A frame maker sells aircraft through several integrators, who add their own label and support them for farm contractors. These contractors need a battery-powered spraying quadcopter for fields too wet, steep or small for a tractor. Two people unload it from a pick-up, open it by hand without tools, fill it, and fly short sorties all day.

The pilot must see how much liquid is left, and change the droplet size in flight without changing the flow. The tank must lift out without tools for rinsing. Water-based pesticide, dust, sun, rain and a daily rinse are normal, from 0 to 40 °C.

It must take the integrators' battery: 52 V, 30 Ah, 11.6 kg. Its body is 244 mm wide, 94 mm deep and 294 mm high. It narrows to 186 mm over the lowest 69 mm, and above that each narrow side has an upright groove 30.6 mm wide and 5.3 mm deep. It slides in from above, and its plug faces down from an overhanging lip.

| Item | Target or limit |
|---|---|
| Liquid | 30 L, 30 kg |
| Mass with battery, tank empty | 45 kg at most |
| Spread with rotors turning | 2.6 m at most, each way |
| Hover with a full tank | 0.12 h on one battery, at 10.1 kW |
| Full thrust | 310 N from each of four rotors |
| Spray flow | 8 L/min at least |
| Swath | 5 m at least |
| Hard landing | Twice the full weight, on both sides of the gear |
| Volume | 2,000 a year |
| Factory cost without battery | US$ 3,500 at most |

---

## What a full tank asks

I plan on 40 kg dry, so take-off mass is 70 kg. Each rotor then lifts 70 × 9.81 / 4 = 172 N in hover. Full thrust is 4 × 310 = 1,240 N, or 1.8 times the weight.

The battery holds 52 × 30 = 1.56 kWh. At 10.1 kW, 0.12 h uses 1.21 kWh, or 78%. A hard landing puts 2 × 687 / 4 = 343 N on each of four legs.

## Choices that set the layout

| Question | Chosen | Rejected, and why |
|---|---|---|
| Propeller | 1,092 mm | 910 mm: hover power rises to about 12.1 kW and flight falls to 0.10 h. 1,200 mm: hover torque rises to 9.1 N m, above the motor's 8.9 |
| Folding | Arms fold along the sides on pins rolled 15° | Upright pins: front and rear tubes cross in plan and collide |
| Tank | Between the beams, lifted out upward | Slung under the frame: filling and removing it mean reaching in between frame and legs |
| Frame | Extruded beams bolted to cast corners | Welded frame: heat softens the joints where the arms load them, and four hinges must be machined afterwards |
| Spray | Spinning discs | Pressure nozzles: droplet size changes with flow |

The tank sits ahead of the middle and the battery behind. Full liquid gives 30 × 85 = 2,550 kg mm forward, and the battery 11.6 × 147 = 1,705 kg mm aft. The difference moves the balance only 12 mm forward at 70 kg. With the tank empty, the battery moves it 43 mm aft at 40 kg. Both are before the other pieces are counted.

## Arms that fold past each other

Front arms rise as they fold and rear arms drop. Where they cross, the tube axes are about 120 mm apart in height, enough for 40 mm tubes.

The longer rear arm brings 310 × 0.584 = 181 N m to its hinge. Each hinge has two short pins instead of one long one, so power wires and hose cross the axis between them. The bushes' middles are 38 mm apart. If the pins carry all the bending, each takes 181 / 0.038 = 4.8 kN.

The carbon tube is 40 mm outside and 36 mm inside. At the knuckle's mouth it carries 310 × 0.474 = 147 N m. With a section modulus of 2,160 mm³, that is 68 MPa.

A sprung lever with a 7° wedge draws the open arm on to its stop. A separate plunger bolts the lever, and a switch reports an arm that is not latched.

## Frame and landing gear

The corner's tongue lies inside a 40 × 25 × 3 mm cross beam. It passes on 310 × (0.61 − 0.14) = 146 N m, about 50 MPa in the channel. Six M6 screws clamp each tongue, and two spring pins set the arm level.

The legs are 28 × 2 mm tube, splayed 12°. Without help from the crossbar, a hard landing bends a leg's top with 343 × 0.111 = 38 N m, or 38 MPa.

## Torque at each moving axis

| Axis | Needed | Available |
|---|---|---|
| Rotor, hover | 8.3 N m at 2,500 rpm | 8.9 N m rated |
| Rotor, full thrust | 15 N m at 3,350 rpm | 16.3 N m peak |
| Spray disc | 0.067 N m for 2.5 L/min at 14,000 rpm, before friction | 0.08 N m rated |
| Pump | 0.02 N m for pressure and about 0.1 for its vanes | 0.15 N m rated |
| Arm folds, latches, cap | By hand | By hand |

The motors drive directly, so there is no gearbox to keep clean. Thrust passes through a circlip and the lower of two 6002 bearings into the base.

Each blade pulls an estimated 6 kN at full thrust. The eye's two sides have about 238 mm², so the average is 25 MPa. The bore's edge may see four times that. I therefore mould the eye small and ream it to 0.05 mm over its sleeve, so that it bears along its length.

## Liquid from tank to disc

The tank's shoulders stand on four 20 kg load cells, which show the remaining liquid. Two plungers stop it lifting but stay clear of it in normal use. A sunk bead keeps each flank off its wire duct when the full tank swells.

Two pumps displace 1.4 cm³ a turn, or 5 L/min each at 3,600 rpm. They stand in a hollow under the tank. A disc hangs below each rotor, where the downwash spreads the spray, and its speed sets the droplet size.

## Materials and processes at 2,000 a year

The cost aim favours shared tools: one pod and one knuckle serve all four arms. It also favours rotomoulding the tank over a dearer blow mould.

| Pieces | Material | Process | What it asks of the shape |
|---|---|---|---|
| Side beams | 6063-T6 | Extruded, sawn, drilled | Screw ports along the length |
| Cross beams, crossbars | 6061-T6 | Sawn, drilled | Constant section |
| Corners | A356 | Gravity die cast, T6, milled | 1.5° draft, stock on stops |
| Knuckles, latches, pods | A380 | Die cast | Draft, thin walls |
| Hinge pins, motor shafts | 420 stainless | Cold headed; shafts also turned and ground | Round steps |
| Hinge bushes | Phosphor bronze | Turned | One chucking |
| Motor bases, bells, nozzle cases | 6061-T6 | Turned, milled | Round bodies |
| Blades | PBT-GF30 | Moulded, reamed | Land for the gate |
| Legs, skids | 6061-T6 | Sawn, welded, coated | Coped joints |
| Trays, pump deck | 5052-H32 | Laser cut; deck also bent | Flat blanks |
| Tank | HDPE | Rotomoulded | Large radii |
| Filler neck | HDPE | Injection moulded | Weldable foot |
| Cap, fill screen | PP | Injection moulded | Draft |
| Shells | ASA | Injection moulded | 2.5 mm wall |

Motors' active parts, speed controllers, carbon tubes, pumps, radars, load cells and fittings are bought.

## Wires and hoses

Each arm has a pair of 6 mm² wires for 48 A in loaded hover, a CAN cable and an 8 mm hose. Front supplies run in ducts under the side beams. Flight electronics and payload have separate fuses, trunks and CAN buses. A loose hose loop joins tank and flow meter, so it hardly disturbs the weighing.

## Building and servicing

The skids are welded first. The frame is bolted up and takes legs, trays and pump deck. Motors, nozzles and arms are built on the bench, with wires laid before the pod closes, and then pinned on. The hood and tail cover follow, then the tank, the nose and tail pan, the propellers and the battery.

To remove the tank, the user undoes one coupling and draws two plungers. The strainer's bowl unscrews to drain it.

## Check against the brief

| Target | Verdict |
|---|---|
| 30 L, 30 kg | To be tested: about 29.9 L to the mouth before the walls swell; if that doesn't add 0.1 L, the mould must grow |
| 45 kg | To be tested: 40 kg planned |
| 2.6 m spread | Met: 2.30 m across, 2.34 m along |
| 0.12 h at 10.1 kW | To be tested: hover power is an estimate |
| 310 N a rotor | Missed until the blade eyes are stronger. One motor's 16.3 N m peak against an estimated 15 has to be proved on the bench. All four together ask about 460 A for seconds. The battery socket's 450 A for 30 s heat it as much as 460 A for 30 × (450 / 460)² = 29 s. Pack, plug and socket must still be tested together at that current |
| 8 L/min | To be tested: the pumps displace 10 L/min together, which leaves 20% for slip at about 0.8 bar; if they slip more, they must be larger |
| 5 m swath | To be tested: 4 to 8 m expected; below 5 m, it must fly higher |
| Hard landing | To be tested: 38 MPa at the leg's top |
| Battery fit | Met for the body: 244 mm in a 250 mm cradle, 186 in 190, and 30 mm rails in 30.6 mm grooves. The plug's sizes must be asked of the integrators |
| Tool-free opening and tank removal | Met: a plunger and a lever free each arm, a coupling and two plungers the tank |
| Unloading by two people | To be tried: 40 / 2 = 20 kg each, battery in |
| Remaining liquid, droplet control | Provided; accuracy to be tested |
| Weather and rinsing | To be tested: the shells are splash covers, not sealed boxes, so the boards need a conformal coating, not listed in the model yet, with their sockets and the bus posts' seats masked. Pesticide, sun, and running at 0 and 40 °C need tests too |
| 2,000 a year | Processes chosen for it |
| US$ 3,500 | Not costed; shared castings, sawn beams and the rotomoulded tank serve it, but parts and labour must be priced before release |

Several thin margins stay open. Hover leaves an estimated 7% of rated motor torque: if repeated sorties at 40 °C overheat the motor, it needs a larger stator. Each arm's supply plug has to carry 48 A until some liquid is sprayed, so its rating in that heat must be confirmed. The corners depend on proper T6 treatment, to be proved by hardness checks. Folded blades need four loose straps for transport, which aren't in the model yet.

Three needs are missed, and I can't accept that. The blade eyes work near their material's limit, and a broken one throws its blade: they need more section, sized for fatigue at 40 °C and proved by overspeed runs, though this adds mass. The shaft's collar leaves no room for a wider eye, so how far to fill its web and raise its height has to be worked out, together with the hub. The model that follows has neither this change nor those to fuses and skids yet; all three hold up its release.

The motor leads have only the battery's fuse, so a chafed one could burn: each arm needs its own fuse at the power board, to pass 460 / 4 = 115 A for seconds and still protect 6 mm² wire. Its rating, its breaking capacity at the charged pack's 58.8 V and its place on the board have to be worked out.

The rear arms must fold first and open last, to pass the front ones. With the battery out, the two front pods of 3.4 kg then stand 617 mm ahead of the middle, the two rear ones 337 mm, and the other 14.8 kg about 72 mm. The balance lies (6.8 × 617 + 6.8 × 337 + 14.8 × 72) / 28.4 = 266 mm ahead, and about 530 mm up. The front feet bear only as far as 279 mm, so a slope of 1.4° would tip the aircraft on its nose. The battery must therefore be in, but switched off, while the arms fold and open, until the skids reach further forward. Their length, their front ends and their bending in a hard landing have to be worked out.

design.py (build123d, millimetres) builds the pieces and their assembly, and ends with product, the parts list, where each made piece names the folder of its shop programs. Part 1 of 4:

FILE: design.py
"""Agricultural spraying quadcopter: 30 L tank, four Z-folding arms, four spinning-disc nozzles. The nose points to -y."""

from functools import cache
from math import cos, radians, sin, tan

from build123d import *


# Axes. Pairs are (front, rear).
FRONT, REAR = 0, 1
PIN_X, PIN_Y, PIN_Z = 180, (-282, 222), 590  # middle of each fold hinge
ARM_SWEEP = (37.8, 43.1)  # from abeam
ARM_LENGTH = (546, 584)  # fold pin to rotor shaft
ARM_CRANK = 13  # tube axis above the hinge's middle
FOLD_ROLL = (15, -15)  # front arms rise and rear arms drop as they fold
FOLD_RANGE = (118, 120)
MOTOR_TWIST = 5  # about the arm, for yaw
PROP_D, BLADE_BOLT_R = 1092, 30
PROP_ANGLE = (60, 150, 55, 155)  # from each arm

# Frame
BEAM_X, BEAM_W, BEAM_Z, BEAM_WALL = 140, 26, (556, 610), 2.5
BEAM_FLOOR, BEAM_ROOF, BEAM_WEB = 7.5, 5.5, 6  # the walls that take threads
BEAM_IN = BEAM_X - BEAM_W / 2
SEAT = 20  # fold pin to the face that both beams bear on
BEAM_Y = (PIN_Y[FRONT] + SEAT, PIN_Y[REAR] - SEAT)
MID_Y = sum(PIN_Y) / 2
CROSS_Z, CROSS_H, CROSS_W, CROSS_WALL, CROSS_HALF = 591, 40, 25, 3, 117
CROSS_TOP = CROSS_Z + CROSS_H / 2
CROSS_HOLE_Y = 9
PORTS = [(BEAM_X + x, CROSS_Z + z) for x in (-7, 7) for z in (-10.5, 10.5)]
TONGUE_SCREWS = [(x, CROSS_Z + z) for x in (69, 89, 109) for z in (-8, 8)]  # M6 at 7.5 kN: friction holds 150 N m and the pins 200 more, and full thrust asks 146
TONGUE_PINS, TONGUE_PIN_D, TONGUE_PIN_L = [(x, CROSS_Z) for x in (69, 109)], 5, 12  # they set the arm level
TONGUE_X, TONGUE_T, TONGUE_H, TONGUE_POCKETS, MOUNT_X = (62, 127), 14, 30.6, (79, 99), 118
SEAT_X, SEAT_T, PORT_THREAD = (CROSS_HALF + 1.5, BEAM_IN + BEAM_W + 0.5), TONGUE_T, 14
DUCT_HALF, DUCT_SCREW_X, DUCT_SCREW_Y = 132, 148, (-112, 112)

# Fold hinge
CAST_DRAFT, CAST_STOCK = 1.5, 0.4
EAR_R, EAR_Z, EAR_CROWN, PIN_SEAT_D = 26, (23.5, 31.5), 32.2, 18
EAR_DOMES, EAR_EDGES = (70, 114), (3, 5)  # radii of the lower and the upper ear
LOW_EAR_TIP, LOW_EAR = 18, [(0, 0), (0, -27, 3), (-9, -33), (20, -33), (20, 0)]  # the lower ear is cut back to follow the knuckle's slope
CLEVIS_NECK_X, CLEVIS_NECK_Z, CLEVIS_WALL = (-14, -68), ((-28, 32), (-38, 19)), 6.5  # the ears run in to the side beam's end
WEB_X, SHROUD_END, SHROUD_T, FACING_D, FACING_X = -25, -10.5, 3.2, 100, 38
KNUCKLE_R, KNUCKLE_H, KNUCKLE_END = 23, 22, 110
KNUCKLE_TOP, FLUTE_DEPTH = ARM_CRANK + KNUCKLE_R, 1.5
STOP_X, LAND_TOP = 27, 30  # the knuckle's step butts on a land of the upper ear: 71 N m of full thrust press it with 90 MPa
CRANK_ROWS = [(-24, -22.8, 34.5, 2, 12), (8, -22.8, 34.5, 2, 12), (28, -21.6, 34.5, 9, 12), (51, -12, 36.8, 19, 22), (54, -8, 34, 19, 19, 21)]  # x, underside, top, the radii of their edges, half width
KNUCKLE_FLUTES, KNUCKLE_FLUTE = [(12, 1), (20, 1), (28, 2)], (34, 4, 57)  # middles; length, width and slant
WINDOW_X, WINDOW_H, WINDOW_W = -2, 29.4, 38  # wires and hose cross the axis here
JOURNAL_D, PIN_THREAD, BUSH_D, BUSH_L, END_PLAY = 10, 12, 13, 7.5, 0.16
RELIEF_D, RELIEF_DEPTH = 12.5, 2.2  # a counterbore in each ear clears the run-out of the pin's rolled thread
TUBE_D, TUBE_BORE, TUBE_START, TUBE_SHORT = 40, 36, 35, 38
TUBE_SCREW, TUBE_PEG_X, TUBE_PEG_D = (42, 4), -74, 6
LATCH_PIVOT, LATCH_T, LATCH_Z, LATCH_LIFT, LATCH_PIN_D, LATCH_PIN_L = (89, 43), 12, 39, 8, 4, 26
LATCH_NOSE_X, LATCH_TIP, LATCH_WEDGE, LATCH_END = (15, 32), 24, 7, 107  # the nose is a wedge that keys ear and knuckle together and draws the arm on to its stop
LATCH_POCKETS = [((21, 27.5), (31, 50)), ((35, 52), (45.8, 38)), ((78, 94), (45.8, 38))]  # x, and floor and mouth
PADDLE, PADDLE_ROUND, PADDLE_WALL = [(53, 11, 32), (77, 12, 32), (53.5, 9, 48), (62, 8, 52), (71, 8, 51.5), (76.5, 10, 48)], 5, 2.5
LOCK_LUG = [(32.5, 10, 28), (32.9, 10, 42), (36, 10, 46), (42, 10, 46), (42.5, 10, 28)]
PIVOT_LUG, LUG_ROUND = [(87.3, 9, 28), (87.7, 9, 45), (101, 9, 45), (105, 9, 40), (105.3, 9, 28)], 4
SLOT_FLOOR, SLOT_PLAY = KNUCKLE_TOP + 0.5, 0.15
SAFETY_AT, SAFETY_D, SAFETY_THREAD, SAFETY_STROKE = (39, -14, 43.5), 4, 8, 5.5  # a sprung plunger that bolts the shut lever
NOTCH_X, STOW_FLOOR, LATCH_STOW = (12, 40), 27.8, 3.6  # a second, shallow notch holds the folded arm, and keeps the magnet out of the switch's reach
LOCK_SWITCH_X, LOCK_SWITCH_D, LOCK_SWITCH_L, LOCK_MAGNET_D, LOCK_MAGNET_L = 21, 6, 8, 4, 4  # 110 mT latched, 14 stowed, 6 with the nose on the ear
SPRING_X, SPRING_Z, SPRING_D, SPRING_WIRE = 101, (35.5, 46.5), 7, 1
SPRING_SEAT_D = SPRING_D + 0.6

# Pod: x runs outward along the arm, z along the rotor shaft, from the tube's axis
POD_WALL, POD_ROUND, POD_DECK, POD_FLOOR = 2, 4, 45, -24
POD_TOP_ROWS = [(-6, 62.1), (30, 61), (POD_DECK - POD_ROUND, 55)]  # z, to a flat of the twelve
POD_BOTTOM_ROWS = [(5, 62.1), (-3, 61.9), (POD_FLOOR + POD_ROUND, 53)]
NECK_TOP_ROWS = [(-6, -102.6, -40, 35.2), (28.5, -101.7, -40, 34.3), (47, -101.2, -66, 33.8), (51, -100, -72, 31)]  # z, inboard and outboard end, half width
NECK_BOTTOM_ROWS = [(5, -102.6, -40, 35.2), (-4, -102.3, -40, 34.9), (-19.5, -97, -40, 17)]
ESC_X, ESC_HALF, ESC_Z = -88, 34, (22.5, NECK_TOP_ROWS[-1][0] + POD_ROUND - POD_WALL)  # it lies against the neck's roof, which cools it in the downwash
MOTOR_SCREWS, MOTOR_SCREW_SEAT = [(x, y) for x in (-22, 22) for y in (-39, 39)], POD_DECK - 4.5
POD_SCREWS, POD_THREAD = [(x, y) for x in (-36, 36) for y in (-27, 27)], 14
NECK_SCREWS, SCALLOP_Z, ESC_SCREWS = [(-99, y) for y in (-31.5, 31.5)], 15, [(-80, y) for y in (-20, 20)]
POD_SCREW_SEAT, CORE_DRAFT = -4, 1.5
TOP_SADDLE, BOTTOM_SADDLES, SADDLE_W = -91.5, (-97, -86, -57, -41), 3
POD_VENT_ANGLE, POD_VENT_Z, POD_VENT_D = 120, 25, 6
PHASE_Y, HOSE_X, WHIP_X, BRACKET_SCREW_X = 41, 35, 46, 20
BRACKET_HALF, BRACKET_WALL, BRACKET_BOTTOM, STALK_BOLT_Z = 22, 3, -64, -46
STALK_D, STALK_WALL, STALK_Z = 26, 1.5, (-178, -30)
STALK_GROMMET_T, STALK_GROMMET_SKIRT, DISC_LEAD_D = 2, 6, 4.7
NOZZLE_D, NOZZLE_BORE, MOTOR_ROOM_D, NOZZLE_Z = 44, 38, 35.6, (-239, -162)
NOZZLE_CAP_Z, NOZZLE_SCREW_Z, NOZZLE_RING_Z = (-261, -226), -235, -229.5
NOZZLE_FLUTES, NOZZLE_FLUTE = (-217, -210, -203), (14, 3, 35)  # heights; length, width and slant
VALVE_Z, VALVE_STUD, ELBOW_Z, FEED_X = -199, 4, -250, 13
DISC_MOTOR_SCREWS = [(-9, 9), (-9, -9), (9, 9)]
DISC_MOTOR_SEAT, DISC_SEAL_W = NOZZLE_CAP_Z[1] - 15, 6
DISC_D, DISC_Z, DISC_PLATE = 66, (-275, -262), -266

# Motor and propeller
MOTOR_D, RING_BORE, RING_Z = 116, 110, (49, 83)
STATOR_BORE, STATOR_D, STATOR_Z, SLOTS, POLES = 62, 102, (56, 77), 36, 42
SHAFT_D, BEARING_D, BEARING_W, BEARING_Z = 15, 32, 9, (49, 69)  # bearing 6002, sealed, clearance C3
COVER_D, COVER_T, COVER_SCREW_R, COVER_THREAD = 50, 2, 20.5, 7.5
HUB_Z, COLLAR_D, ROOT_D, ROOT_T, SHIM_T, SLEEVE_D, CLAMP_T = 91, 19, 40, 13, 1.5, 14, 4
SLEEVE_BORE, SHIM_D, WAVE_GAP, WAVE_T = 6.2, 26, 1.5, 0.6  # a curved spring washer, 2.5 high when free, presses with 110 N in this gap
CLAMP_Z = HUB_Z + ROOT_T + 2 * SHIM_T + WAVE_GAP
BLADE_Z = HUB_Z + SHIM_T + ROOT_T / 2
BLADE_SPAN = PROP_D / 2 - BLADE_BOLT_R
ROOT_WEB = 6
EYE_CORE_D, SLEEVE_PLAY = 13.7, 0.05  # the eye is moulded small and reamed, so that it bears on the whole sleeve
BLADE_CONE = 2  # the blade rises from the eye's rim, so that its pull passes through the middle of the bore
BLADE_EDGE = 1.2  # land at both edges
# At full thrust a blade pulls 6 kN on its eye. Flutter begins near 4,000 rpm.
BLADE_ROWS = [  # from the bolt, leading edge, trailing edge, thickness, pitch angle, camber, share of the root's oval in the section
    (2, 19.5, -19.5, 5.7, 0, 0, 1), (9, 19.5, -19.5, 5.7, 0, 0, 1), (20, 19.5, -19.5, 5.8, 0, 0, 1), (42, 22, -28, 6.2, 4, 0.2, 1), (72, 25, -44, 6.4, 12, 1, 1),
    (110, 27, -55, 6.5, 18, 2.5, 0.9), (160, 27, -57, 6.5, 16, 3.2, 0.6), (220, 26, -54, 6.4, 13, 3.2, 0.25), (290, 23, -47, 6.2, 10.5, 2.8, 0),
    (360, 19, -39, 5, 8.5, 2.3, 0), (425, 16, -32, 3.8, 7.2, 1.8, 0), (480, 11, -25, 2.8, 6.4, 1.2, 0), (BLADE_SPAN, 2, -18, 2, 6, 0.5, 0),
]
BLADE_STATIONS = [(0, 0, 0), (0.05, 0.58, 0.5), (0.15, 0.93, 0.84), (0.3, 1, 0.98), (0.55, 0.6, 1), (0.8, 0.2, 0.9), (0.95, 0.04, 0.5), (1, 0, 0)]  # share of the chord; of the thickness in aerofoil and oval

# Landing gear
LEG_D, LEG_WALL, LEG_SPLAY, LEG_Y = 28, 2, 12, 38  # LEG_Y: from the fold pins toward the tank
SKID_X, SKID_Z, SKID_D, SKID_WALL, SKID_CHAMFER = 276, 24, 25, 2, 0.5
LEG_COPE = 5  # the leg's lowest edge above the skid's axis
FLANGE_T, FLANGE_SCREWS = 8, [(136, 33), (140, 64)]
LEG_LENGTH = (BEAM_Z[0] - FLANGE_T - SKID_Z) / cos(radians(LEG_SPLAY))
FOOT_HALF, FOOT_BAND_Y, FOOT_GROOVE_R = 42, 26.5, 22.5
SKID_HALF = (PIN_Y[REAR] - PIN_Y[FRONT]) / 2 - LEG_Y + FOOT_HALF
BAR_Z, BAR, BAR_WALL, BAR_HALF, BAR_BOLTS = 313, 16, 2, 196, (154, 186)
BAR_Y, LUG_T, LUG_H = LEG_Y + BAR / 2, 4, 22
BAR_MOUNTS = (-16, 16)

# Nose and tail, from their fold pins with -y outward. The skin stands SHELL_ROUND outside the rows.
SHELL_WALL, SHELL_ROUND, SHELL_ROOT, CHEEK_ANGLE, FLANK_ANGLE, DRAFT = 2.5, 7, 1.25, 32, 6.5, 1.5
HOOD_ROWS = [(570, -104.5, 76, 140, 17), (642, -102.5, 75, 138, 15), (664, -72, 66, 129, 12)]  # z, face, its half width, half width at the back, back
BROW_ROWS = [(600, -104.6, 76, 140.2, 17), (555, -103.4, 75.5, 139, 15.8), (495, -90, 75, 137, 14)]
CHIN_ROWS = [(550, -98, 74, 134, 11), (462, -67, 73, 120, 8)]
TAIL_COVER_ROWS = [(570, -108, 82, 139, 17), (632, -106.4, 81, 137.3, 15.4), (646, -88, 76, 129, 13)]
TAIL_PAN_ROWS = [(600, -108.2, 82, 139.2, 17), (556, -107, 81.5, 138, 15.8), (508, -90, 80, 124, 13)]
SEAM_LOW, SEAM_TOP, SEAM_GAP = 581, 591, 0.4
SEAM = [(-200, SEAM_LOW), (-62, SEAM_LOW), (-50, SEAM_TOP), (50, SEAM_TOP), (62, SEAM_LOW), (200, SEAM_LOW)]
BROW_STEP = [(-200, 507), (-79, 507, 4), (-61, 533, 4), (61, 533, 4), (79, 507, 4), (200, 507)]
TRAY_T = 3
TRAY_Z = CROSS_Z - CROSS_H / 2  # its upper face
TRAY_SCREWS = [(x, CROSS_HOLE_Y) for x in (-45, -15, 15, 45)]
TRAY_WINDOW_HALF, TRAY_WINDOW_Y, TRAY_WINDOW_R = 26, ((-26, -6), (-70, -22)), 6
DRAIN_Y, DRAIN_D = -35, 6  # in the tail pan
PAN_SCREWS = [(x, y) for x in (-56, 56) for y in (-14, -54)]
LID_TRAY_SCREWS = [(x, -91) for x in (-58, 58)]
LID_BEAM_SCREWS = [(x, CROSS_HOLE_Y - 2) for x in (-60, 60)]
RTK_X, RTK_Y, RTK_Z = 113, -16, 693
CAMERA_Z, CAMERA_SCREW_X = 502, 30
GROMMET_Y, GROMMET_D, GROMMET_BORE = -8, 30, 14
CORNER_NOTCH_Y, CORNER_NOTCH_Z = ((-12, -19), (-19, -16)), ((546, 621), (546, 626))  # of the pan and of the lid, at each end

# Boards: length, width, middle (y), hole pitch along and across
BOARD_T, SPACER_H = 1.6, 8
POWER_BOARD_T = 2.4
HUB_BOARD = (96, 64, -62, 86, 54)
SPRAY_BOARD = (86, 58, -50, 76, 48)
POWER_BOARD = (170, 62, -51, 160, 52)
POST_X, POST_Y, POST_TOP = 14, -34, 619
SOCKET_SCREW_X, SOCKET_TOP, SOCKET_HALF, SOCKET_Y = 31, 640, 20.5, (-8.5, 14.5)
SOCKET_LEDGE, SOCKET_LEDGE_Z, WELL_Z = 4, 631, 636.5  # a foam gasket on this ledge seals the floor of the tail cover's well
CONTACT_X, CONTACT_Y = 9, sum(SOCKET_Y) / 2
MODULE_X, MODULE_Y, MODULE_PITCH = 84, -60, 30

# Tank, 30 L up to the filler's mouth: the skin stands TANK_ROUND outside the rows, and SHOULDER_ROUND outside the shoulder's
TANK_WALL, TANK_ROUND, SHOULDER_ROUND, LEDGE_Z = 3, 12, 50, 626
SHOULDER_ROWS = [(600, 110, -192, 46), (672, 123, -182, 45), (696, 121, -156, 44), (710, 99, -118, 32)]  # z, half width, front, back
TANK_BELLY_ROWS = [(366, 106, -56, 73, 6, 10), (466, 108, -240, 74, 16, 10), (660, 108, -240, 74, 16, 10)]  # the same, and front and back chamfer
TANK_SUMP_ROWS = [(322, 50, -34, 24, 6, 6), (390, 72, -34, 24, 6, 6)]
HOLLOW, CHEEK_EDGE = [(86, -100, 340), (83, -103, 453), (89, -270, 340), (86, -270, 459)], 7  # between the belly's two cheeks: the pumps stand in it
BEAD_X, BEAD_Z, BEAD_FLANK, BEAD_ROUND = 113, (541, 556), 35, 6  # a sunk bead keeps each flank off its wire duct when the full tank swells
TANK_PROW = [(26, -350, 678), (62, -324, 669), (122, -215, 640), (26, -350, 726), (62, -324, 726), (122, -215, 726), (124, -160, 726), (110, -160, 640)]
BAY_HALF, BAY_Y = 122, (-254, 88)  # between the pads: the tank floats on its load cells, 2 clear of them all round
CAP_Y, CAP_D, CAP_Z, NECK_D, NECK_TOP, MOUTH_D = -274, 180, (744, 766), 160, 760, 132
CAP_TURN, CAP_BORE, SPIGOT_D, NECK_FOOT = 14, 170, MOUTH_D + 4, TANK_PROW[3][2] + TANK_ROUND
NECK_STARTS, NECK_LEAD, RIB_D, RIB_Z, RIB_FLANK = 4, 24, 168, 748.5, 15  # an interrupted thread: four helical ribs on the neck, and four lugs in the cap under them
RIB_H, RIB_ANGLE, LUG_HALF, CAP_OPEN = 3.5, 45, 10, 45
OUTLET_X, OUTLET_Y, OUTLET_Z, OUTLET_D = -25, 36, 334, 20  # in the sump's back
CATCH_Y, CATCH_Z, CATCH_PIN_D, CATCH_TIP, CATCH_STROKE = -70, 617.5, 6, 111, 12  # a plunger on each side beam bolts a groove in the tank
CATCH_SCREW_Y, CATCH_FOOT, CATCH_PLAY = 12, 4, 1.5
PAD_T, PAD_SIZE = BEAM_IN - BAY_HALF, (40, 24)
SIDE_PAD_Y = (-212, 46)  # at the tank's stiff corners
CELL_Y, CELL_SCREWS, CELL_END = (-166, 25), (-36, -24), -43

# Battery, pumps and sensors
BATTERY_Y, BATTERY_SIZE, BATTERY_Z = 147, (244, 94, 294), 400
WAIST_Z, WAIST_STEP = (466, 496), 30  # below the beams the bay and the pack draw in
SHEET_T, BEND_R = 2, 3
CRADLE_W, GUIDE_W, GUIDE_T, GUIDE_Z, GUIDE_SCREW_Z = 90, 30, 8, (520, 625), (568, 591)
CRADLE_DRAINS, CRADLE_DRAIN_D = (-60, 0, 60), 10
CRADLE_TOP, GUIDE_LEAD = 605, (4, 15)  # the rails' tips stand above the beams and taper
STAY_Z, STAY_H, STAY_EAR, STAY_SCREW, STAY_PAD_X = CROSS_Z, 36, 26, 18, 84  # its ears point forward
STAY_Y = BAY_Y[1] + PAD_T + SHEET_T
DECK_T, DECK_BEND_R, DECK_Z = 3, 4, BAR_Z - BAR / 2  # the pump deck's upper face
LAMP_Y, LAMP_Z, LAMP_SCREW_X = -256, 336, 45
RADAR_Y, RADAR_T, RADAR_SCREW_X, RADAR_MOUNT = -203, 26, 50, (-45, 82)
RADAR_BACK = RADAR_Y + RADAR_T / 2
TERRAIN_SCREWS, TERRAIN_LEAD_Y = [(0, -224), (-15, -184), (15, -184)], -180
RISER_Y, SHELF_Z, SHELF_HALF, SHELF_END = -152, 386, 87, -101  # the deck rises behind the front radar to a shelf in the tank's hollow
PUMP_X, PUMP_Y, PUMP_SCREW, PORT_Z = 66, -122, 13, 416
METER_Z, METER_L, METER_SCREW = 357, 42, 11
REAR_RADAR_X, REAR_RADAR_Y, REAR_RADAR_Z, REAR_RADAR_SCREW = 36, 214, 269, 14

X, Y, Z = Vector(1, 0, 0), Vector(0, 1, 0), Vector(0, 0, 1)
ON_BASE = (Align.CENTER, Align.CENTER, Align.MIN)
CUT, KEEP = Mode.SUBTRACT, Mode.INTERSECT


# Features: each works on the part that is being built.


def slope(angle):
    return tan(radians(angle))


def outline(corners, plane=Plane.XY):
    """A sketch through corners (u, v) or (u, v, radius)."""
    points = [c[:2] for c in corners]
    clockwise = sum(a[0] * b[1] - b[0] * a[1] for a, b in zip(points, points[1:] + points[:1])) < 0
    with BuildSketch(plane) as sketch:
        Polygon(*(points[::-1] if clockwise else points), align=None)
        for u, v, radius in (c for c in corners if len(c) == 3):
            fillet(sketch.vertices().sort_by_distance((u, v, 0))[0], radius)
    return sketch.sketch


def oblong(u, v, radius=0):
    return [(a, b, radius) if radius else (a, b) for a, b in ((u[0], v[0]), (u[1], v[0]), (u[1], v[1]), (u[0], v[1]))]


def both(half):
    return (-half, half)


def prism(corners, plane, span, mode=Mode.ADD):
    extrude(outline(corners, plane.offset(span[0])), span[1] - span[0], dir=plane.z_dir, mode=mode)


def block(x, y, z, radius=0, mode=Mode.ADD):
    prism(oblong(x, y, radius), Plane.XY, z, mode)


def turned(profile, mode=Mode.ADD):
    """Revolves (radius, z) corners about Z."""
    revolve(outline(profile, Plane.XZ), Axis.Z, mode=mode)


def peg(at, along, d, length, draft=0, mode=Mode.ADD):
    """A round boss, d across at its start; it narrows by the draft."""
    with Locations(Plane(at, z_dir=along).location):
        if draft:
            Cone(d / 2, d / 2 - length * slope(draft), length, align=ON_BASE, mode=mode)
        else:
            Cylinder(d / 2, length, align=ON_BASE, mode=mode)


def hole(at, along, d, depth, draft=0):
    peg(at, along, d, depth, draft, CUT)


PITCH = {3: 0.5, 4: 0.7, 5: 0.8, 6: 1, 10: 1.5, 12: 1.75}


def tapped(at, along, d, depth):
    """A blind tapped hole, drilled three pitches deeper than its thread."""
    hole(at, along, d, depth)
    hole(at, along, d - PITCH[d], depth + 3 * PITCH[d])


def drafted(x, y, z, draft, radius=0):
    """A solid block from z[0], where it has the sizes given, to z[1]; it widens by the draft."""
    grow = abs(z[1] - z[0]) * slope(draft)
    return faceted([(u, v, z[0]) for u, v in oblong(x, y)] + [(u, v, z[1]) for u, v in oblong((x[0] - grow, x[1] + grow), (y[0] - grow, y[1] + grow))], radius)


def faceted(points, radius=0):
    """The faceted solid that stands radius outside the points, its edges rounded to match."""
    with BuildPart() as body:
        ConvexPolyhedron(points)
        if radius:
            offset(amount=radius, kind=Kind.ARC)
    return body.part


def paired(points):
    return [(side * x, y, z) for x, y, z in points for side in (1, -1)]


def polar(radius, count, start=0):
    return [(radius * cos(radians(start + 360 * k / count)), radius * sin(radians(start + 360 * k / count))) for k in range(count)]


def ring(bore, d, z):
    with BuildPart() as part:
        turned(oblong((bore / 2, d / 2), z))
    return part.part


# Frames of reference


def arm_plane(end, roll):
    """X along the arm and Z rolled about it, with +x outboard and +y toward the tank."""
    along = X.rotate(Axis.Z, -ARM_SWEEP[end])
    return Plane((0, 0, 0), x_dir=along, z_dir=Z.rotate(Axis((0, 0, 0), along), roll))


def clevis_plane(end):
    pin = arm_plane(end, FOLD_ROLL[end]).z_dir
    return Plane((0, 0, 0), x_dir=Y.cross(pin), z_dir=pin)


def arm_frames(end, side):
    """The hinge's and the pod's place in the product."""
    flip = lambda v: Vector(side * v.X, v.Y if end == FRONT else -v.Y, v.Z)
    fold, twist = arm_plane(end, FOLD_ROLL[end]), arm_plane(end, MOTOR_TWIST)
    hinge = Plane((side * PIN_X, PIN_Y[end], PIN_Z), x_dir=flip(fold.x_dir), z_dir=flip(fold.z_dir))
    pod = Plane(hinge.from_local_coords((ARM_LENGTH[end], 0, ARM_CRANK)), x_dir=hinge.x_dir, z_dir=flip(twist.z_dir))
    return hinge.location, pod.location


def leg_x(z):
    return SKID_X - (z - SKID_Z) * slope(LEG_SPLAY)


def camera_plane():
    """On the chin's sloping face, Z out of it."""
    (z0, y0, *_), (z1, y1, *_) = CHIN_ROWS
    out = Vector(0, z1 - z0, y0 - y1).normalized()
    return Plane(Vector(0, y0 + (y1 - y0) * (CAMERA_Z - z0) / (z1 - z0), CAMERA_Z) + out * SHELL_ROUND, x_dir=X, z_dir=out)


ARMS = [(FRONT, 1), (FRONT, -1), (REAR, -1), (REAR, 1)]  # end, and side: +1 is "right", as seen from ahead
HANDS = (1, -1, 1, -1)  # +1: the arm folds, and its rotor turns, anticlockwise from above
HINGES, PODS = zip(*(arm_frames(*arm) for arm in ARMS))
PROPS = [pod * Rot(Z=angle) for pod, angle in zip(PODS, PROP_ANGLE)]
BLADES = [prop * Rot(Z=turn) * Pos(BLADE_BOLT_R, 0, BLADE_Z) for prop in PROPS for turn in (0, 180)]
ENDS = NOSE, TAIL = Pos(0, PIN_Y[FRONT]), Pos(0, PIN_Y[REAR]) * Rot(Z=180)
SIDES = [Pos(0, MID_Y) * Rot(Z=turn) for turn in (0, 180)]
LEG_YS = (PIN_Y[FRONT] + LEG_Y, PIN_Y[REAR] - LEG_Y)
LEGS = [Pos(side * SKID_X, LEG_YS[end], SKID_Z) * Rot(Z=90 - 90 * side) * Rot(Y=-LEG_SPLAY) for end, side in ARMS]
CAMERA = NOSE * camera_plane().location


def corner_frame(k):
    end, hand = ARMS[k][0], HANDS[k]
    along, pin = clevis_plane(end).x_dir, clevis_plane(end).z_dir
    return ENDS[end] * Plane((hand * PIN_X, 0, PIN_Z), x_dir=(along.X, 0, hand * along.Z), z_dir=(hand * pin.X, pin.Y, pin.Z)).location


# Frame


def beam_section():
    """The side beam's extrusion in x and z, with four open screw ports"""
    x, inner = (BEAM_IN, BEAM_IN + BEAM_W), (BEAM_IN + BEAM_WEB, BEAM_IN + BEAM_W - BEAM_WALL)
    with BuildSketch() as section:
        add(outline(oblong(x, BEAM_Z, 2)))
        add(outline(oblong(inner, (BEAM_Z[0] + BEAM_FLOOR, BEAM_Z[1] - BEAM_ROOF), 1)), mode=CUT)
        for px, pz in PORTS:
            inward = 1 if px < BEAM_X else -1
            with Locations((px - inward, pz)):
                RectangleRounded(9.6, 8.2, 1.5)
            with Locations((px, pz)):
                Circle(2.1, mode=CUT)
            with Locations((px + 2.5 * inward, pz)):
                Rectangle(5, 2, mode=CUT)
    return section.sketch


def beam_holes(side):
    """The side beam's tapped cross holes: place, direction, thread, wall."""
    below = [(x, PIN_Y[end] + way * y, 5) for end, way in ((FRONT, 1), (REAR, -1)) for x, y in FLANGE_SCREWS] + [(DUCT_SCREW_X, MID_Y + y, 4) for y in DUCT_SCREW_Y]
    inside = [(BATTERY_Y, z, 5) for z in GUIDE_SCREW_Z] + [(STAY_Y - STAY_SCREW, STAY_Z, 3)]
    return (
        [((side * x, y, BEAM_Z[0]), Z, d, BEAM_FLOOR + 1) for x, y, d in below]
        + [((side * BEAM_IN, y, z), side * X, d, BEAM_WEB) for y, z, d in inside]
        + [((side * BEAM_X, y + dy, BEAM_Z[1]), -Z, 4, BEAM_ROOF) for y in CELL_Y for dy in CELL_SCREWS]
        + [((side * BEAM_X, CATCH_Y + dy, BEAM_Z[1]), -Z, 4, BEAM_ROOF) for dy in both(CATCH_SCREW_Y)]
    )


def make_side_beam(side):
    with BuildPart() as beam:
        extrude(Plane.XZ.offset(-BEAM_Y[0]) * beam_section(), BEAM_Y[1] - BEAM_Y[0], dir=Y)
        for x, z in PORTS:
            hole((x, BEAM_Y[0], z), Y, 5, PORT_THREAD)
            hole((x, BEAM_Y[1], z), -Y, 5, PORT_THREAD)
        for place in beam_holes(1):
            hole(*place)
        if side < 0:
            mirror(about=Plane.YZ, mode=Mode.REPLACE)
    return beam.part


CROSS_TOP_HOLES = LID_BEAM_SCREWS + [(x, CROSS_HOLE_Y) for x in both(SOCKET_SCREW_X)]
TONGUE_HOLES = ((TONGUE_SCREWS, 6.4), (TONGUE_PINS, TONGUE_PIN_D))


def make_cross_beam():
    """A channel that opens toward nose or tail"""
    back = SEAT + CROSS_WALL
    with BuildPart() as beam:
        block(both(CROSS_HALF), (back - CROSS_W, back), (TRAY_Z, CROSS_TOP))
        block(both(CROSS_HALF), (back - CROSS_W, SEAT), (TRAY_Z + CROSS_WALL, CROSS_TOP - CROSS_WALL), mode=CUT)
        for places, d in TONGUE_HOLES:
            for at in paired([(x, back, z) for x, z in places]):
                hole(at, -Y, d, CROSS_WALL)
        for x, y in TRAY_SCREWS:
            hole((x, y, TRAY_Z), Z, 3, CROSS_WALL)
        for x, y in CROSS_TOP_HOLES:
            hole((x, y, CROSS_TOP), -Z, 3, CROSS_WALL)
    return beam.part


def wedge_half(z):
    """Half the width of the latch's nose at this height."""
    return LATCH_T / 2 - (LATCH_Z - z) * slope(LATCH_WEDGE)


def in_clevis(end, fold, x, y):
    """Where a point of the knuckle lies on the corner's ear, with the arm folded so far."""
    point = arm_plane(end, FOLD_ROLL[end]).from_local_coords(Vector(x, y).rotate(Axis.Z, fold))
    return tuple(clevis_plane(end).to_local_coords(point))[:2]


def in_corner(end, x, y, z):
    """Where a point of the nose's or the tail's frame lies in the corner, whose z runs along the fold pins."""
    return clevis_plane(end).to_local_coords(Vector(x - PIN_X, y, z - PIN_Z))


def off_seat(end, x, z, depths, draft, radius=0, lean=0):
    """A block along the die's pull, between two depths from the beams' seat. It has the sizes given halfway through the tongue, and widens by the draft."""
    rise = -1 / clevis_plane(end).y_dir.Y
    points = []
    for depth in depths:
        grow = (depth - TONGUE_T / 2) * slope(draft)
        for u, v in oblong((x[0] - grow, x[1] + grow), (z[0] - grow, z[1] + grow)):
            points.append(in_corner(end, u + lean * v * (u < sum(x) / 2), SEAT - TONGUE_T / 2, CROSS_Z + v) + Y * rise * (depth - TONGUE_T / 2))
    return faceted(points, radius)


def upright(end, plan):
    """A tall prism over corners (x, y) of the nose's or the tail's frame."""
    return faceted([in_corner(end, x, y, PIN_Z + z) for x, y in plan for z in both(120)])


def ear_section(low=-EAR_CROWN, top=EAR_CROWN):
    """Across both ears, each domed, with a rounded rim."""
    with BuildSketch() as section:
        Rectangle(2 * EAR_R, 4 * EAR_CROWN)
        for middle, dome in zip((low + EAR_DOMES[0], top - EAR_DOMES[1]), EAR_DOMES):
            with Locations((0, middle)):
                Circle(dome, mode=KEEP)
        for k, edge in zip((0, -1), EAR_EDGES):
            fillet(section.vertices().group_by(Axis.Y)[k], edge)
    return section.sketch


def land_face(reach):
    return [(reach, 3), (reach, KNUCKLE_R - 2), (reach - 2, KNUCKLE_R), (8, KNUCKLE_R)]


def stop_lands(end, reach):
    """The two squared corners of the upper ear, which stop the arm spread and folded."""
    lands = []
    for fold, way, roots in ((0, -1, (-17, 19.9)), (FOLD_RANGE[end], 1, (-20, 7))):
        face = [in_clevis(end, fold, x, way * y) for x, y in land_face(reach)]
        plan = face + [(x, 3 * way) for x in roots]
        lands.append(faceted([(x, y, z) for x, y in plan for z in (KNUCKLE_H, LAND_TOP - abs(y) * slope(CAST_DRAFT))]))
    return lands


def clevis_gap():
    """The knuckle's room between the ears, as a slide forms it. It leaves a wall that shuts the joint's outer side."""
    far, inner, half = 70, SHROUD_T - EAR_R, KNUCKLE_H + 0.3
    with BuildPart() as gap:
        prism([(WEB_X, far), (WEB_X, inner), (SHROUD_END, inner - 0.5), (SHROUD_END, -far), (far, -far), (far, far)], Plane.XY, both(EAR_CROWN))
        prism([(x, way * (half + (x - WEB_X) * slope(1))) for x, way in ((WEB_X, 1), (WEB_X, -1), (far, -1), (far, 1))], Plane.XZ, both(far), KEEP)
    return gap.part


def harness_way(end):
    """The open trough in which the harness is laid, and on whose floor the side beam's screws bear"""
    def wall(x, y, k):
        way, (x0, x1) = (-1, 1)[k], CLEVIS_NECK_X
        crown = way * EAR_CROWN + (CLEVIS_NECK_Z[end][k] - way * EAR_CROWN) * (x - x0) / (x1 - x0)
        return (x, y, crown - way * (CLEVIS_WALL + y * slope(CAST_DRAFT)))

    with BuildPart() as way:
        add(faceted([wall(x, y, k) for x in (-80, -20) for y in both(30) for k in range(2)]))
        add(upright(end, oblong((0, 300), (SEAT - SEAT_T, 90))), mode=CUT)
        prism([(-90, -60), (-90, -1), (-60, -2), (0, -18), (0, -60)], Plane.XY, both(60))
        split(bisect_by=Plane((WEB_X + 0.2, SEAT, 0), z_dir=X.rotate(Axis.Z, CAST_DRAFT)), keep=Keep.BOTTOM)
    return way.part


def round_tongue(end):
    """All that lies inboard of the corner's neck and before its seat."""
    return upright(end, [(0, SEAT), (SEAT_X[0], SEAT), (SEAT_X[0] + 10, -80), (0, -80)])


def make_corner(end, side, machined=True):
    """The fixed half of a fold hinge, about the hinge's middle. It joins a side beam to a cross beam. The R1 roots of its walls are not drawn"""
    pin, half = clevis_plane(end).z_dir, TONGUE_H / 2
    outward = in_corner(end, 0, 0, 0) - in_corner(end, 0, 1, 0)
    with BuildPart() as corner:
        with BuildSketch(Plane.YZ):
            add(ear_section())
            split(bisect_by=Plane.YZ, keep=Keep.BOTTOM)
        revolve(axis=Axis.Z, revolution_arc=180)
        extrude(Plane.YZ * ear_section(), CLEVIS_NECK_X[0], dir=X)
        loft([Plane.YZ.offset(x) * section for x, section in zip(CLEVIS_NECK_X, (ear_section(), ear_section(*CLEVIS_NECK_Z[end])))])
        nose = [(LOW_EAR_TIP - CLEVIS_NECK_X[0] + u, *rest) for u, *rest in LOW_EAR]
        add(Pos(CLEVIS_NECK_X[0], 0) * revolve(outline(nose, Plane.YZ), Axis((0, 0, 0), -Z), 180, mode=Mode.PRIVATE), mode=CUT)
        # seat for both beams, and the ribbed tongue in the cross beam's channel
        add([upright(end, [(0, SEAT), (SEAT_X[1], SEAT), (SEAT_X[1] + 45, 2 * SEAT), (0, 2 * SEAT)]), round_tongue(end), harness_way(end)], mode=CUT)
        add(off_seat(end, (TONGUE_X[0], TONGUE_X[1] - 3), both(half), (0, TONGUE_T), -CAST_DRAFT, lean=pin.X / pin.Z))
        add([off_seat(end, (x - 2, x + 2), both(5.5), (7, 2 * TONGUE_T), 3, 2.5) for x in TONGUE_POCKETS], mode=CUT)
        add(stop_lands(end, STOP_X if machined else STOP_X + CAST_STOCK))
        add(clevis_gap(), mode=CUT)
        if machined:
            for places, d, depth in ((PORTS, 5.5, SEAT_T), (TONGUE_SCREWS, 6, TONGUE_T), (TONGUE_PINS, TONGUE_PIN_D, TONGUE_T), ([(MOUNT_X, CROSS_Z)], 4, TONGUE_T)):
                for x, z in places:
                    hole(in_corner(end, x, SEAT + 1, z), outward, d, depth + 2)
            # thrust faces, threads and seats for the two pins, the flight notch with its one sloping flank, and the stowing notch
            hole((FACING_X, 0, -EAR_Z[0]), Z, FACING_D, 2 * EAR_Z[0])
            for way in (Z, -Z):
                hole((0, 0, 0), way, PIN_THREAD, EAR_CROWN)
                hole(way * EAR_Z[1], way, PIN_SEAT_D, 2)
                hole(way * EAR_Z[1], -way, RELIEF_D, RELIEF_DEPTH)
            flanks = [(z, oblong(NOTCH_X, (-LATCH_T / 2, wedge_half(z)))) for z in (KNUCKLE_H, EAR_CROWN)]
            loft([outline([(*in_clevis(end, 0, x, y), 2) for x, y in plan], Plane.XY.offset(z)) for z, plan in flanks], mode=CUT)
            stowing = oblong(NOTCH_X, both(wedge_half(STOW_FLOOR) + 0.1))
            prism([(*in_clevis(end, FOLD_RANGE[end], x, y), 2) for x, y in stowing], Plane.XY, (STOW_FLOOR, EAR_CROWN), CUT)
        if (side > 0) != (end == FRONT):
            mirror(about=Plane.YZ, mode=Mode.REPLACE)
    return corner.part


def duct_section():
    """A trough with a screwing flange, in x and z; the side beam closes it."""
    x0, x1, edge, top, low, wall = BEAM_IN - 3.5, BEAM_IN + 17, BEAM_IN + BEAM_W, BEAM_Z[0], BEAM_Z[0] - 17, 1.5
    return [(x0, top), (x0, low), (x1, low), (x1, top - wall), (edge, top - wall), (edge, top), (x1 - wall, top), (x1 - wall, low + wall), (x0 + wall, low + wall), (x0 + wall, top)]


def make_wire_duct():
    with BuildPart() as duct:
        prism(duct_section(), Plane.XZ, both(DUCT_HALF))
        for y in DUCT_SCREW_Y:
            hole((DUCT_SCREW_X, y, BEAM_Z[0]), -Z, 4.5, 2)
    return duct.part


# Fold hinge: x along the arm, z along the pins


def crank_section(x, low, top, low_edge, top_edge, half=KNUCKLE_R):
    """Across the knuckle: flat cheeks, and a top and an underside that fall away from the parting."""
    fall = half * slope(CAST_DRAFT)
    cheek = [(half, low + fall, low_edge), (half, top - fall, top_edge)]
    return outline([(0, low), *cheek, (0, top), *((-y, z, r) for y, z, r in cheek[::-1])], Plane.YZ.offset(x))


def lug_pair(corners):
    """A hump on the knuckle, which the latch's slot parts into two lugs."""
    middle = sum(x for x, _, _ in corners) / len(corners)
    return faceted(paired_across(corners) + [(middle + (x - middle) * 1.07, 0, z + 0.4) for x, _, z in corners], LUG_ROUND)


def paired_across(points):
    return [(x, side * y, z) for x, y, z in points for side in (1, -1)]


def window_core():
    """The window between the knuckle's bushes, and the way from it into the tube."""
    def taper(end, half, radius, tip=()):
        rows = [(x, WINDOW_H / 2 - radius - x * slope(1.2), half - radius - x * slope(1.2)) for x in (-60, end - radius)]
        return faceted([*tip, *((x, y, z) for x, high, wide in rows for y, z in oblong(both(wide), both(high)))], radius)

    with BuildPart() as core:
        add([taper(WINDOW_X, 2 * KNUCKLE_R + 10, 9), taper(STOP_X + 3, WINDOW_W / 2, 3.5, [(TUBE_SCREW[0], y, z) for y, z in oblong(both(12.5), (-3, 8))])])
    return core.part


def tube_core():
    with BuildPart() as core:
        peg((KNUCKLE_END + 20, 0, ARM_CRANK), -X, TUBE_D + 0.2, KNUCKLE_END + 20 - TUBE_START - CAST_STOCK, 1)
        peg((TUBE_START + 1, 0, ARM_CRANK), -X, TUBE_BORE, TUBE_START - STOP_X - 3, 3)
        walled = [(x, y, z) for x, grow in ((STOP_X, 1), (TUBE_START + CAST_STOCK, 0)) for y, z in oblong(both(8 + grow), (KNUCKLE_H - 1 - grow, KNUCKLE_TOP))]
        add(faceted(walled), mode=CUT)  # leaves a wall round the pocket for the latch's nose
    return core.part


def slot_core():
    """The latch's slot, the pocket for its nose, and the seat of its spring."""
    half, back, top = LATCH_T / 2 + SLOT_PLAY, LATCH_NOSE_X[1] + 0.5, 70
    with BuildPart() as core:
        add(drafted((STOP_X - 2, KNUCKLE_END + 2), both(half - 0.05), (SLOT_FLOOR, top), 2))
        add(faceted([(x, y, z) for z, end in ((KNUCKLE_H + 0.9, back), (LATCH_Z - 1, back + 0.8)) for x, y in oblong((STOP_X - 2, end), both(wedge_half(z) + SLOT_PLAY))]))
        peg((SPRING_X, 0, SPRING_Z[0]), Z, SPRING_SEAT_D, 2, -10)
    return core.part


def make_knuckle(machined=True):
    """A cranked socket for the arm's tube. The R1 roots of its lugs are not drawn"""
    mouth, fall, r = (KNUCKLE_END, 0, ARM_CRANK), EAR_R * slope(CAST_DRAFT), KNUCKLE_R + 0.2
    with BuildPart() as knuckle:
        loft([crank_section(*row) for row in CRANK_ROWS], ruled=True)
        prism([(-KNUCKLE_R, -r, KNUCKLE_R), (KNUCKLE_END, -r), (KNUCKLE_END, r), (-KNUCKLE_R, r, KNUCKLE_R)], Plane.XY, both(2 * r), KEEP)
        for side in (1, -1):  # the step for the corner's upper ear
            add(faceted([(x + k * fall, k * side * EAR_R, z - k * fall) for k in (0, 1) for x, z in oblong((-2 * r, STOP_X - 1), (KNUCKLE_H + 2 * CAST_STOCK, 2 * r))]), mode=CUT)
        peg(mouth, -X, 2 * KNUCKLE_R - 0.4, KNUCKLE_END - CRANK_ROWS[-2][0] + 1)
        add([lug_pair(LOCK_LUG), lug_pair(PIVOT_LUG)])
        for core in (tube_core(), window_core(), slot_core()):
            add(core, mode=CUT)
        for side in (1, -1):  # slanted flutes in both cheeks
            with BuildSketch(Plane.XZ.offset(side * KNUCKLE_R)):
                with Locations(KNUCKLE_FLUTES):
                    SlotOverall(*KNUCKLE_FLUTE)
            extrude(amount=-side * FLUTE_DEPTH, taper=25, mode=CUT)
        if machined:
            block((-EAR_R, STOP_X), both(EAR_R), (KNUCKLE_H, 2 * KNUCKLE_TOP), mode=CUT)
            split(bisect_by=Plane.XY.offset(-KNUCKLE_H))
            hole(mouth, -X, TUBE_D + 0.1, KNUCKLE_END - TUBE_START)
            hole(mouth, -X, TUBE_D + 1.1, 1, 45)
            hole((0, 0, -KNUCKLE_H), Z, BUSH_D, 2 * KNUCKLE_H)
            hole((LOCK_SWITCH_X, 0, KNUCKLE_H), -Z, LOCK_SWITCH_D + 0.1, KNUCKLE_H)
            hole((LATCH_PIVOT[0], -KNUCKLE_R, LATCH_PIVOT[1]), Y, LATCH_PIN_D, 2 * KNUCKLE_R)
            hole((TUBE_SCREW[0], -KNUCKLE_R, TUBE_SCREW[1]), Y, 5, 2 * KNUCKLE_R)
            hole(SAFETY_AT, Y, SAFETY_THREAD, -SAFETY_AT[1])
    return knuckle.part


def make_latch(drilled=True):
    """A humped lever that is pressed open by hand. The spring under its tail keeps the nose in the corner's notch, and the safety plunger bolts it. The nose carries the lock magnet."""
    front, back = LATCH_NOSE_X
    spine = [(front, LATCH_Z), (front + 2, LATCH_Z + 1.5), (34, 48), (40, 49.5), (LATCH_END - 3, 49), (LATCH_END - 0.3, 46), (LATCH_END, LATCH_Z)]
    nose = [(front, LATCH_Z), (front + 0.5, LATCH_TIP), (back - 0.5, LATCH_TIP), (back, LATCH_Z)]
    with BuildPart() as latch:
        add(faceted(paired_across([(x, LATCH_T / 2 - (z - LATCH_Z) * slope(CAST_DRAFT), z) for x, z in spine])))
        add(faceted(paired_across(PADDLE), PADDLE_ROUND))
        add(faceted(paired_across(PADDLE), PADDLE_ROUND - PADDLE_WALL), mode=CUT)
        split(bisect_by=Plane.XY.offset(LATCH_Z))
        add(faceted(paired_across([(x, wedge_half(z), z) for x, z in nose])))
        for x, z in LATCH_POCKETS:
            add(drafted(x, both(1.6), z, 3), mode=CUT)
        hole((SPRING_X, 0, SPRING_Z[1]), -Z, SPRING_SEAT_D, 10, -3)
        hole((LOCK_SWITCH_X, 0, LATCH_TIP + LOCK_MAGNET_L), -Z, LOCK_MAGNET_D + 0.1, LOCK_MAGNET_L, -3)
        if drilled:
            hole((LATCH_PIVOT[0], -LATCH_T, LATCH_PIVOT[1]), Y, LATCH_PIN_D + 0.1, 2 * LATCH_T)
            hole(SAFETY_AT, Y, SAFETY_D + 1, 2 * LATCH_T)
    return latch.part


def make_safety_catch():
    """An index plunger's body, along z out of the knuckle's lug."""
    with BuildPart() as body:
        peg((0, 0, 0), -Z, SAFETY_THREAD, 7)
        prism(polar(5 / cos(radians(30)), 6), Plane.XY, (0, 3.5))
        hole((0, 0, -7), Z, SAFETY_D + 0.1, 11)
        hole((0, 0, -5), Z, SAFETY_D + 1.7, SAFETY_STROKE + 1.5)
    return body.part


def make_safety_pin():
    tip = SAFETY_AT[1] + 1.2
    with BuildPart() as pin:
        turned([(0, tip), (SAFETY_D / 2 - 0.5, tip), (SAFETY_D / 2, tip + 0.5), (SAFETY_D / 2, 4), (4, 4), (6, 7), (6, 9, 1.5), (0, 9)])
        peg((0, 0, -5), Z, SAFETY_D + 1.5, 1.5)
    return pin.part


PIN_HEAD, PIN_STUD, PIN_FLATS, PIN_KEY, PIN_SOCKET, PIN_BLANK = EAR_Z[1] + 2, EAR_Z[1] + 9, 8, 6, 5, PIN_THREAD - 0.65


def hinge_pin_profile():
    r, thread, rim, (low, high), tip = JOURNAL_D / 2 - 0.025, PIN_THREAD / 2, PIN_SEAT_D / 2 - 0.5, EAR_Z, KNUCKLE_H - BUSH_L
    shank = [(0, tip), (r - 0.8, tip), (r, tip + 1), (r, low + 0.3), (thread, low + 0.3), (thread, high - 1), (PIN_BLANK / 2, high - 1), (PIN_BLANK / 2, high)]
    return shank + [(rim, high), (rim, high + 0.8), (rim - 2, PIN_HEAD), (0, PIN_HEAD)]


def make_hinge_pin(stud):
    """M12 x 1 in the corner's ear; its plain tip runs in the knuckle's bush. The lower pin has a hexagon stud, and the upper one a socket."""
    with BuildPart() as pin:
        turned(hinge_pin_profile())
        if stud:
            prism(polar(PIN_FLATS / 2 / cos(radians(30)), 6), Plane.XY, (PIN_HEAD, PIN_STUD))
        else:
            prism(polar(PIN_KEY / 2 / cos(radians(30)), 6), Plane.XY, (PIN_HEAD - PIN_SOCKET, PIN_HEAD), CUT)
    return pin.part


def hinge_bush_profile():
    bore, seat, low, top = JOURNAL_D / 2, BUSH_D / 2 + 0.02, KNUCKLE_H - BUSH_L, EAR_Z[0] - END_PLAY / 2
    return [(bore, low), (seat - 0.3, low), (seat, low + 0.8), (seat, KNUCKLE_H), (9.5, KNUCKLE_H), (9.5, top - 0.5), (9, top), (bore, top)]


def make_hinge_bush():
    with BuildPart() as bush:
        turned(hinge_bush_profile())
    return bush.part


def make_latch_spring():
    """The coil's envelope as fitted"""
    return ring(SPRING_D - 2 * SPRING_WIRE, SPRING_D, (0, SPRING_Z[1] - SPRING_Z[0]))

def make_arm_tube(k):
    end, pod = ARMS[k][0], Plane(HINGES[k].inverse() * PODS[k])
    with BuildPart() as tube:
        peg((TUBE_START, 0, ARM_CRANK), X, TUBE_D, ARM_LENGTH[end] - TUBE_START - TUBE_SHORT)
        hole((0, 0, ARM_CRANK), X, TUBE_BORE, ARM_LENGTH[end])
        hole((TUBE_SCREW[0], -TUBE_D, TUBE_SCREW[1]), Y, 5.2, 2 * TUBE_D)
        hole(pod.from_local_coords((TUBE_PEG_X, 0, 0)), -pod.z_dir, TUBE_PEG_D, TUBE_D)
    return tube.part


# Pod, stalk and nozzle


def pod_body(rows, neck_rows, radius):
    """A twelve-sided drum with a neck over the arm tube."""
    with BuildPart() as body:
        add(faceted([(x, y, z) for z, flat in rows for x, y in polar(flat / cos(radians(15)), 12, 15)], radius))
        add(faceted([(x, y, z) for z, *ends, half in neck_rows for x, y in oblong(ends, both(half))], radius))
    return body.part


def tube_room():
    """The arm tube where the pod's halves close on it."""
    with BuildPart() as room:
        peg((-TUBE_SHORT, 0, 0), -X, TUBE_D, 130)
    return room.part


def scallops(floor, wall=0):
    """The hollows in the neck's two corners, over the clamp's threaded bosses."""
    r = 3
    rows = [(z, r + (z - SCALLOP_Z - r) * slope(CORE_DRAFT)) for z in (floor + r, 2 * POD_DECK)]
    return [faceted([(u, v, z) for z, reach in rows for u, v in oblong((x - 30, x + reach), (y - reach * y / abs(y), 2 * y))], r + wall) for x, y in NECK_SCREWS]


POD_GAP = 0.2  # each half stops short of the tube's axis; the outboard bosses meet as a heel, and the other four screws squeeze the tube


def pod_vents():
    """On the drum's two inboard facets, Z out of them."""
    (z0, flat0), (z1, flat1) = POD_TOP_ROWS[:2]
    out = Vector(z1 - z0, 0, flat0 - flat1).normalized()
    at = Vector(flat0 + (flat1 - flat0) * (POD_VENT_Z - z0) / (z1 - z0), 0, POD_VENT_Z) + out * POD_ROUND
    return [(at.rotate(Axis.Z, angle), out.rotate(Axis.Z, angle)) for angle in both(POD_VENT_ANGLE)]


def make_pod_top(machined=True):
    """The motor's seat, the speed controller's housing and the upper half of the clamp on the arm tube. In both halves the ribs' R1 roots are not drawn"""
    roof = POD_DECK - POD_WALL
    with BuildPart() as room:
        add(pod_body(POD_TOP_ROWS, NECK_TOP_ROWS, POD_ROUND - POD_WALL))
        add(scallops(-5, POD_WALL), mode=CUT)
        for x, y in POD_SCREWS:  # bosses and their ribs
            hole((x, y, -1), Z, 9.6, POD_DECK, -CORE_DRAFT)
            add(drafted((x - 0.8, x + 0.8), sorted((y, 2.4 * y)), (-1, POD_DECK), CORE_DRAFT), mode=CUT)
        for x, y in MOTOR_SCREWS:
            hole((x, y, MOTOR_SCREW_SEAT), Z, 11, 4, -20)
        add(drafted((TOP_SADDLE - SADDLE_W / 2, TOP_SADDLE + SADDLE_W / 2), both(45), (-1, ESC_Z[1] + 1), 1), mode=CUT)
    with BuildPart() as pod:
        add(pod_body(POD_TOP_ROWS, NECK_TOP_ROWS, POD_ROUND))
        add([room.part, tube_room(), *scallops(SCALLOP_Z)], mode=CUT)
        split(bisect_by=Plane.XY.offset(POD_GAP))
        for x, y in POD_SCREWS:
            if x > 0:
                peg((x, y, POD_GAP), -Z, 9.2, 2 * POD_GAP, 10)
            hole((x, y, POD_DECK), -Z, 7.8, POD_DECK - POD_THREAD, CORE_DRAFT)
        for x, y in POD_SCREWS + NECK_SCREWS:
            hole((x, y, -1), Z, 3.8, POD_THREAD - 1, 2)
        for x, y in ESC_SCREWS:
            hole((x, y, ESC_Z[1]), Z, 4.8, POD_WALL, 3)
        for x, y in MOTOR_SCREWS:
            hole((x, y, MOTOR_SCREW_SEAT), Z, 5.8, 5, 2)
        hole((0, 0, roof), Z, COVER_D + 0.5, POD_WALL, 3)
        hole((0, PHASE_Y, roof), Z, 17, POD_WALL, 3)
        if machined:
            for x, y in POD_SCREWS + NECK_SCREWS:
                hole((x, y, -1), Z, 5, POD_THREAD + 2)
            for at, out in pod_vents():
                hole(at, -out, POD_VENT_D, POD_WALL)
    return pod.part


def make_pod_bottom():
    with BuildPart() as room:
        add(pod_body(POD_BOTTOM_ROWS, NECK_BOTTOM_ROWS, POD_ROUND - POD_WALL))
        for x, y in POD_SCREWS + NECK_SCREWS:
            hole((x, y, 1), -Z, 13.4, 30, -2)
        for x, y in NECK_SCREWS:
            add(drafted((x - 12, x + 6), sorted((0.82 * y, 2 * y)), (1, POD_FLOOR), CORE_DRAFT), mode=CUT)
        for x in BOTTOM_SADDLES:
            half = 40 if x < -60 else 25
            add(drafted((x - SADDLE_W / 2, x + SADDLE_W / 2), both(half), (1, POD_FLOOR), CORE_DRAFT), mode=CUT)
    with BuildPart() as pod:
        add(pod_body(POD_BOTTOM_ROWS, NECK_BOTTOM_ROWS, POD_ROUND))
        add([room.part, tube_room()], mode=CUT)
        split(bisect_by=Plane.XY.offset(-POD_GAP), keep=Keep.BOTTOM)
        peg((TUBE_PEG_X, 0, POD_FLOOR + POD_WALL), Z, TUBE_PEG_D + 0.1, 4.5, CORE_DRAFT)  # sets the motor's twist and keeps the pod on the tube
        for x, y in POD_SCREWS + NECK_SCREWS:
            hole((x, y, 0), -Z, 5.8, 5, 2)
            hole((x, y, POD_SCREW_SEAT), -Z, 9.6, 25, -2)
        for x, d in ((0, 12), (HOSE_X, 12.5), (WHIP_X, 6.6), (BRACKET_SCREW_X, 5.7), (-BRACKET_SCREW_X, 5.7)):  # on rear pods the whip's hole is a drain
            hole((x, 0, POD_FLOOR + POD_WALL), -Z, d, POD_WALL, 3)
    return pod.part


def bracket_body(radius):
    def section(y, inset):
        top, low = POD_FLOOR - POD_ROUND - inset, BRACKET_BOTTOM + POD_ROUND + inset
        return paired([(50 - 2.4 * inset, y, top), (50 - 2.4 * inset - (top - low), y, low)])

    deep = BRACKET_HALF - POD_ROUND
    return faceted(section(-1, 0) + section(deep, deep * slope(0.7)), radius)


NUT_FLOOR = POD_FLOOR - BRACKET_WALL - 5.2  # of the pockets that trap the bracket's nuts


def bracket_passages():
    """What passes between the bracket's halves: stalk, lead and screws, and the slots for hose and whip."""
    with BuildPart() as ways:
        peg((0, 0, STALK_Z[1]), -Z, STALK_D, 80)
        for x, d in ((0, 12), (BRACKET_SCREW_X, 5.5), (-BRACKET_SCREW_X, 5.5)):
            peg((x, 0, NUT_FLOOR - 3), Z, d, 60)
        for side in (1, -1):
            add(faceted([(side * x, y, z) for y, start in ((-1, 27), (7, 27.4)) for x in (start, 110) for z in (-110, 30)]))
    return ways.part


def make_stalk_bracket():
    """One of the two like cheeks that close round the stalk's head."""
    with BuildPart() as room:
        add(bracket_body(POD_ROUND - BRACKET_WALL))
        hole((0, STALK_D / 2 - 2, STALK_BOLT_Z), Y, 10, 12, -1)
        add(Plane.XZ * drafted(both(60), (NUT_FLOOR - 2, NUT_FLOOR), (1, -BRACKET_HALF), 0.6), mode=CUT)  # saddle
        for x in both(BRACKET_SCREW_X):  # a rib on each flat of the nut, and one at its corner
            for rib, start in ((x - 5.05, 1), (x + 5.05, 1), (x, -4.8)):
                add(Plane.XZ * drafted((rib - 0.9, rib + 0.9), (NUT_FLOOR - 1, POD_FLOOR), (start, -BRACKET_HALF), 0.6), mode=CUT)
    with BuildPart() as bracket:
        add(bracket_body(POD_ROUND))
        peg((0, BRACKET_HALF, STALK_BOLT_Z), Y, 23, 4, 8)
        hole((0, BRACKET_HALF, STALK_BOLT_Z), Y, 17, 4, -8)
        add([room.part, bracket_passages()], mode=CUT)
        split(bisect_by=Plane.XZ.offset(-POD_GAP), keep=Keep.BOTTOM)
        hole((0, BRACKET_HALF, STALK_BOLT_Z), -Y, 5.5, 14, -0.6)
    return bracket.part


def make_stalk():
    with BuildPart() as stalk:
        turned(oblong((STALK_D / 2 - STALK_WALL, STALK_D / 2), STALK_Z))
        hole((0, -STALK_D, STALK_BOLT_Z), Y, 5.2, 2 * STALK_D)
    return stalk.part


def nozzle_case_profile():
    """Outside from the top down, and inside from the bottom up."""
    (low, top), r, bore, neck = NOZZLE_Z, NOZZLE_D / 2, NOZZLE_BORE / 2, STALK_D / 2 + 0.05
    outside = [(neck + 1.2, top), (neck + 2, top - 4), (r, top - 20), (r, low + 0.5), (r - 0.5, low)]
    room = [(bore, NOZZLE_CAP_Z[1] + 1), (MOTOR_ROOM_D / 2, NOZZLE_CAP_Z[1] + 3), (MOTOR_ROOM_D / 2, top - 22)]
    return outside, [(bore + 0.6, low), (bore, low + 1.5), *room, (11, top - 22), (11, STALK_Z[0]), (neck, STALK_Z[0]), (neck, top - 0.4), (neck + 0.4, top)]


def make_nozzle_case():
    outside, inside = nozzle_case_profile()
    with BuildPart() as case:
        turned(outside + inside)
        hole((0, -NOZZLE_D, NOZZLE_SCREW_Z), Y, 3.4, 2 * NOZZLE_D)
        hole((0, 0, VALVE_Z), X, VALVE_STUD, NOZZLE_D)
        for y in both(NOZZLE_D / 2):  # slanted flutes
            with BuildSketch(Plane.XZ.offset(y)):
                with Locations([(0, z) for z in NOZZLE_FLUTES]):
                    SlotOverall(*NOZZLE_FLUTE)
            extrude(amount=FLUTE_DEPTH, both=True, mode=CUT)
    return case.part


def nozzle_cap_profile():
    (low, top), spigot = NOZZLE_CAP_Z, NOZZLE_BORE / 2 - 0.03
    groove = [(spigot, NOZZLE_RING_Z + 1), (17.8, NOZZLE_RING_Z + 1), (17.8, NOZZLE_RING_Z - 1), (spigot, NOZZLE_RING_Z - 1)]  # O-ring 35.5 x 1.5
    outside = [(spigot - 0.5, top), (spigot, top - 1), *groove, (spigot, NOZZLE_Z[0]), (20.5, NOZZLE_Z[0]), (20.5, low + 1), (19.5, low)]
    seat = low + DISC_SEAL_W + 5  # lip seal, and above it bearing 625 with room for retaining compound
    return outside, [(8.4, low), (8.015, low + 1), (8.015, seat), (5.5, seat), (5.5, top)]
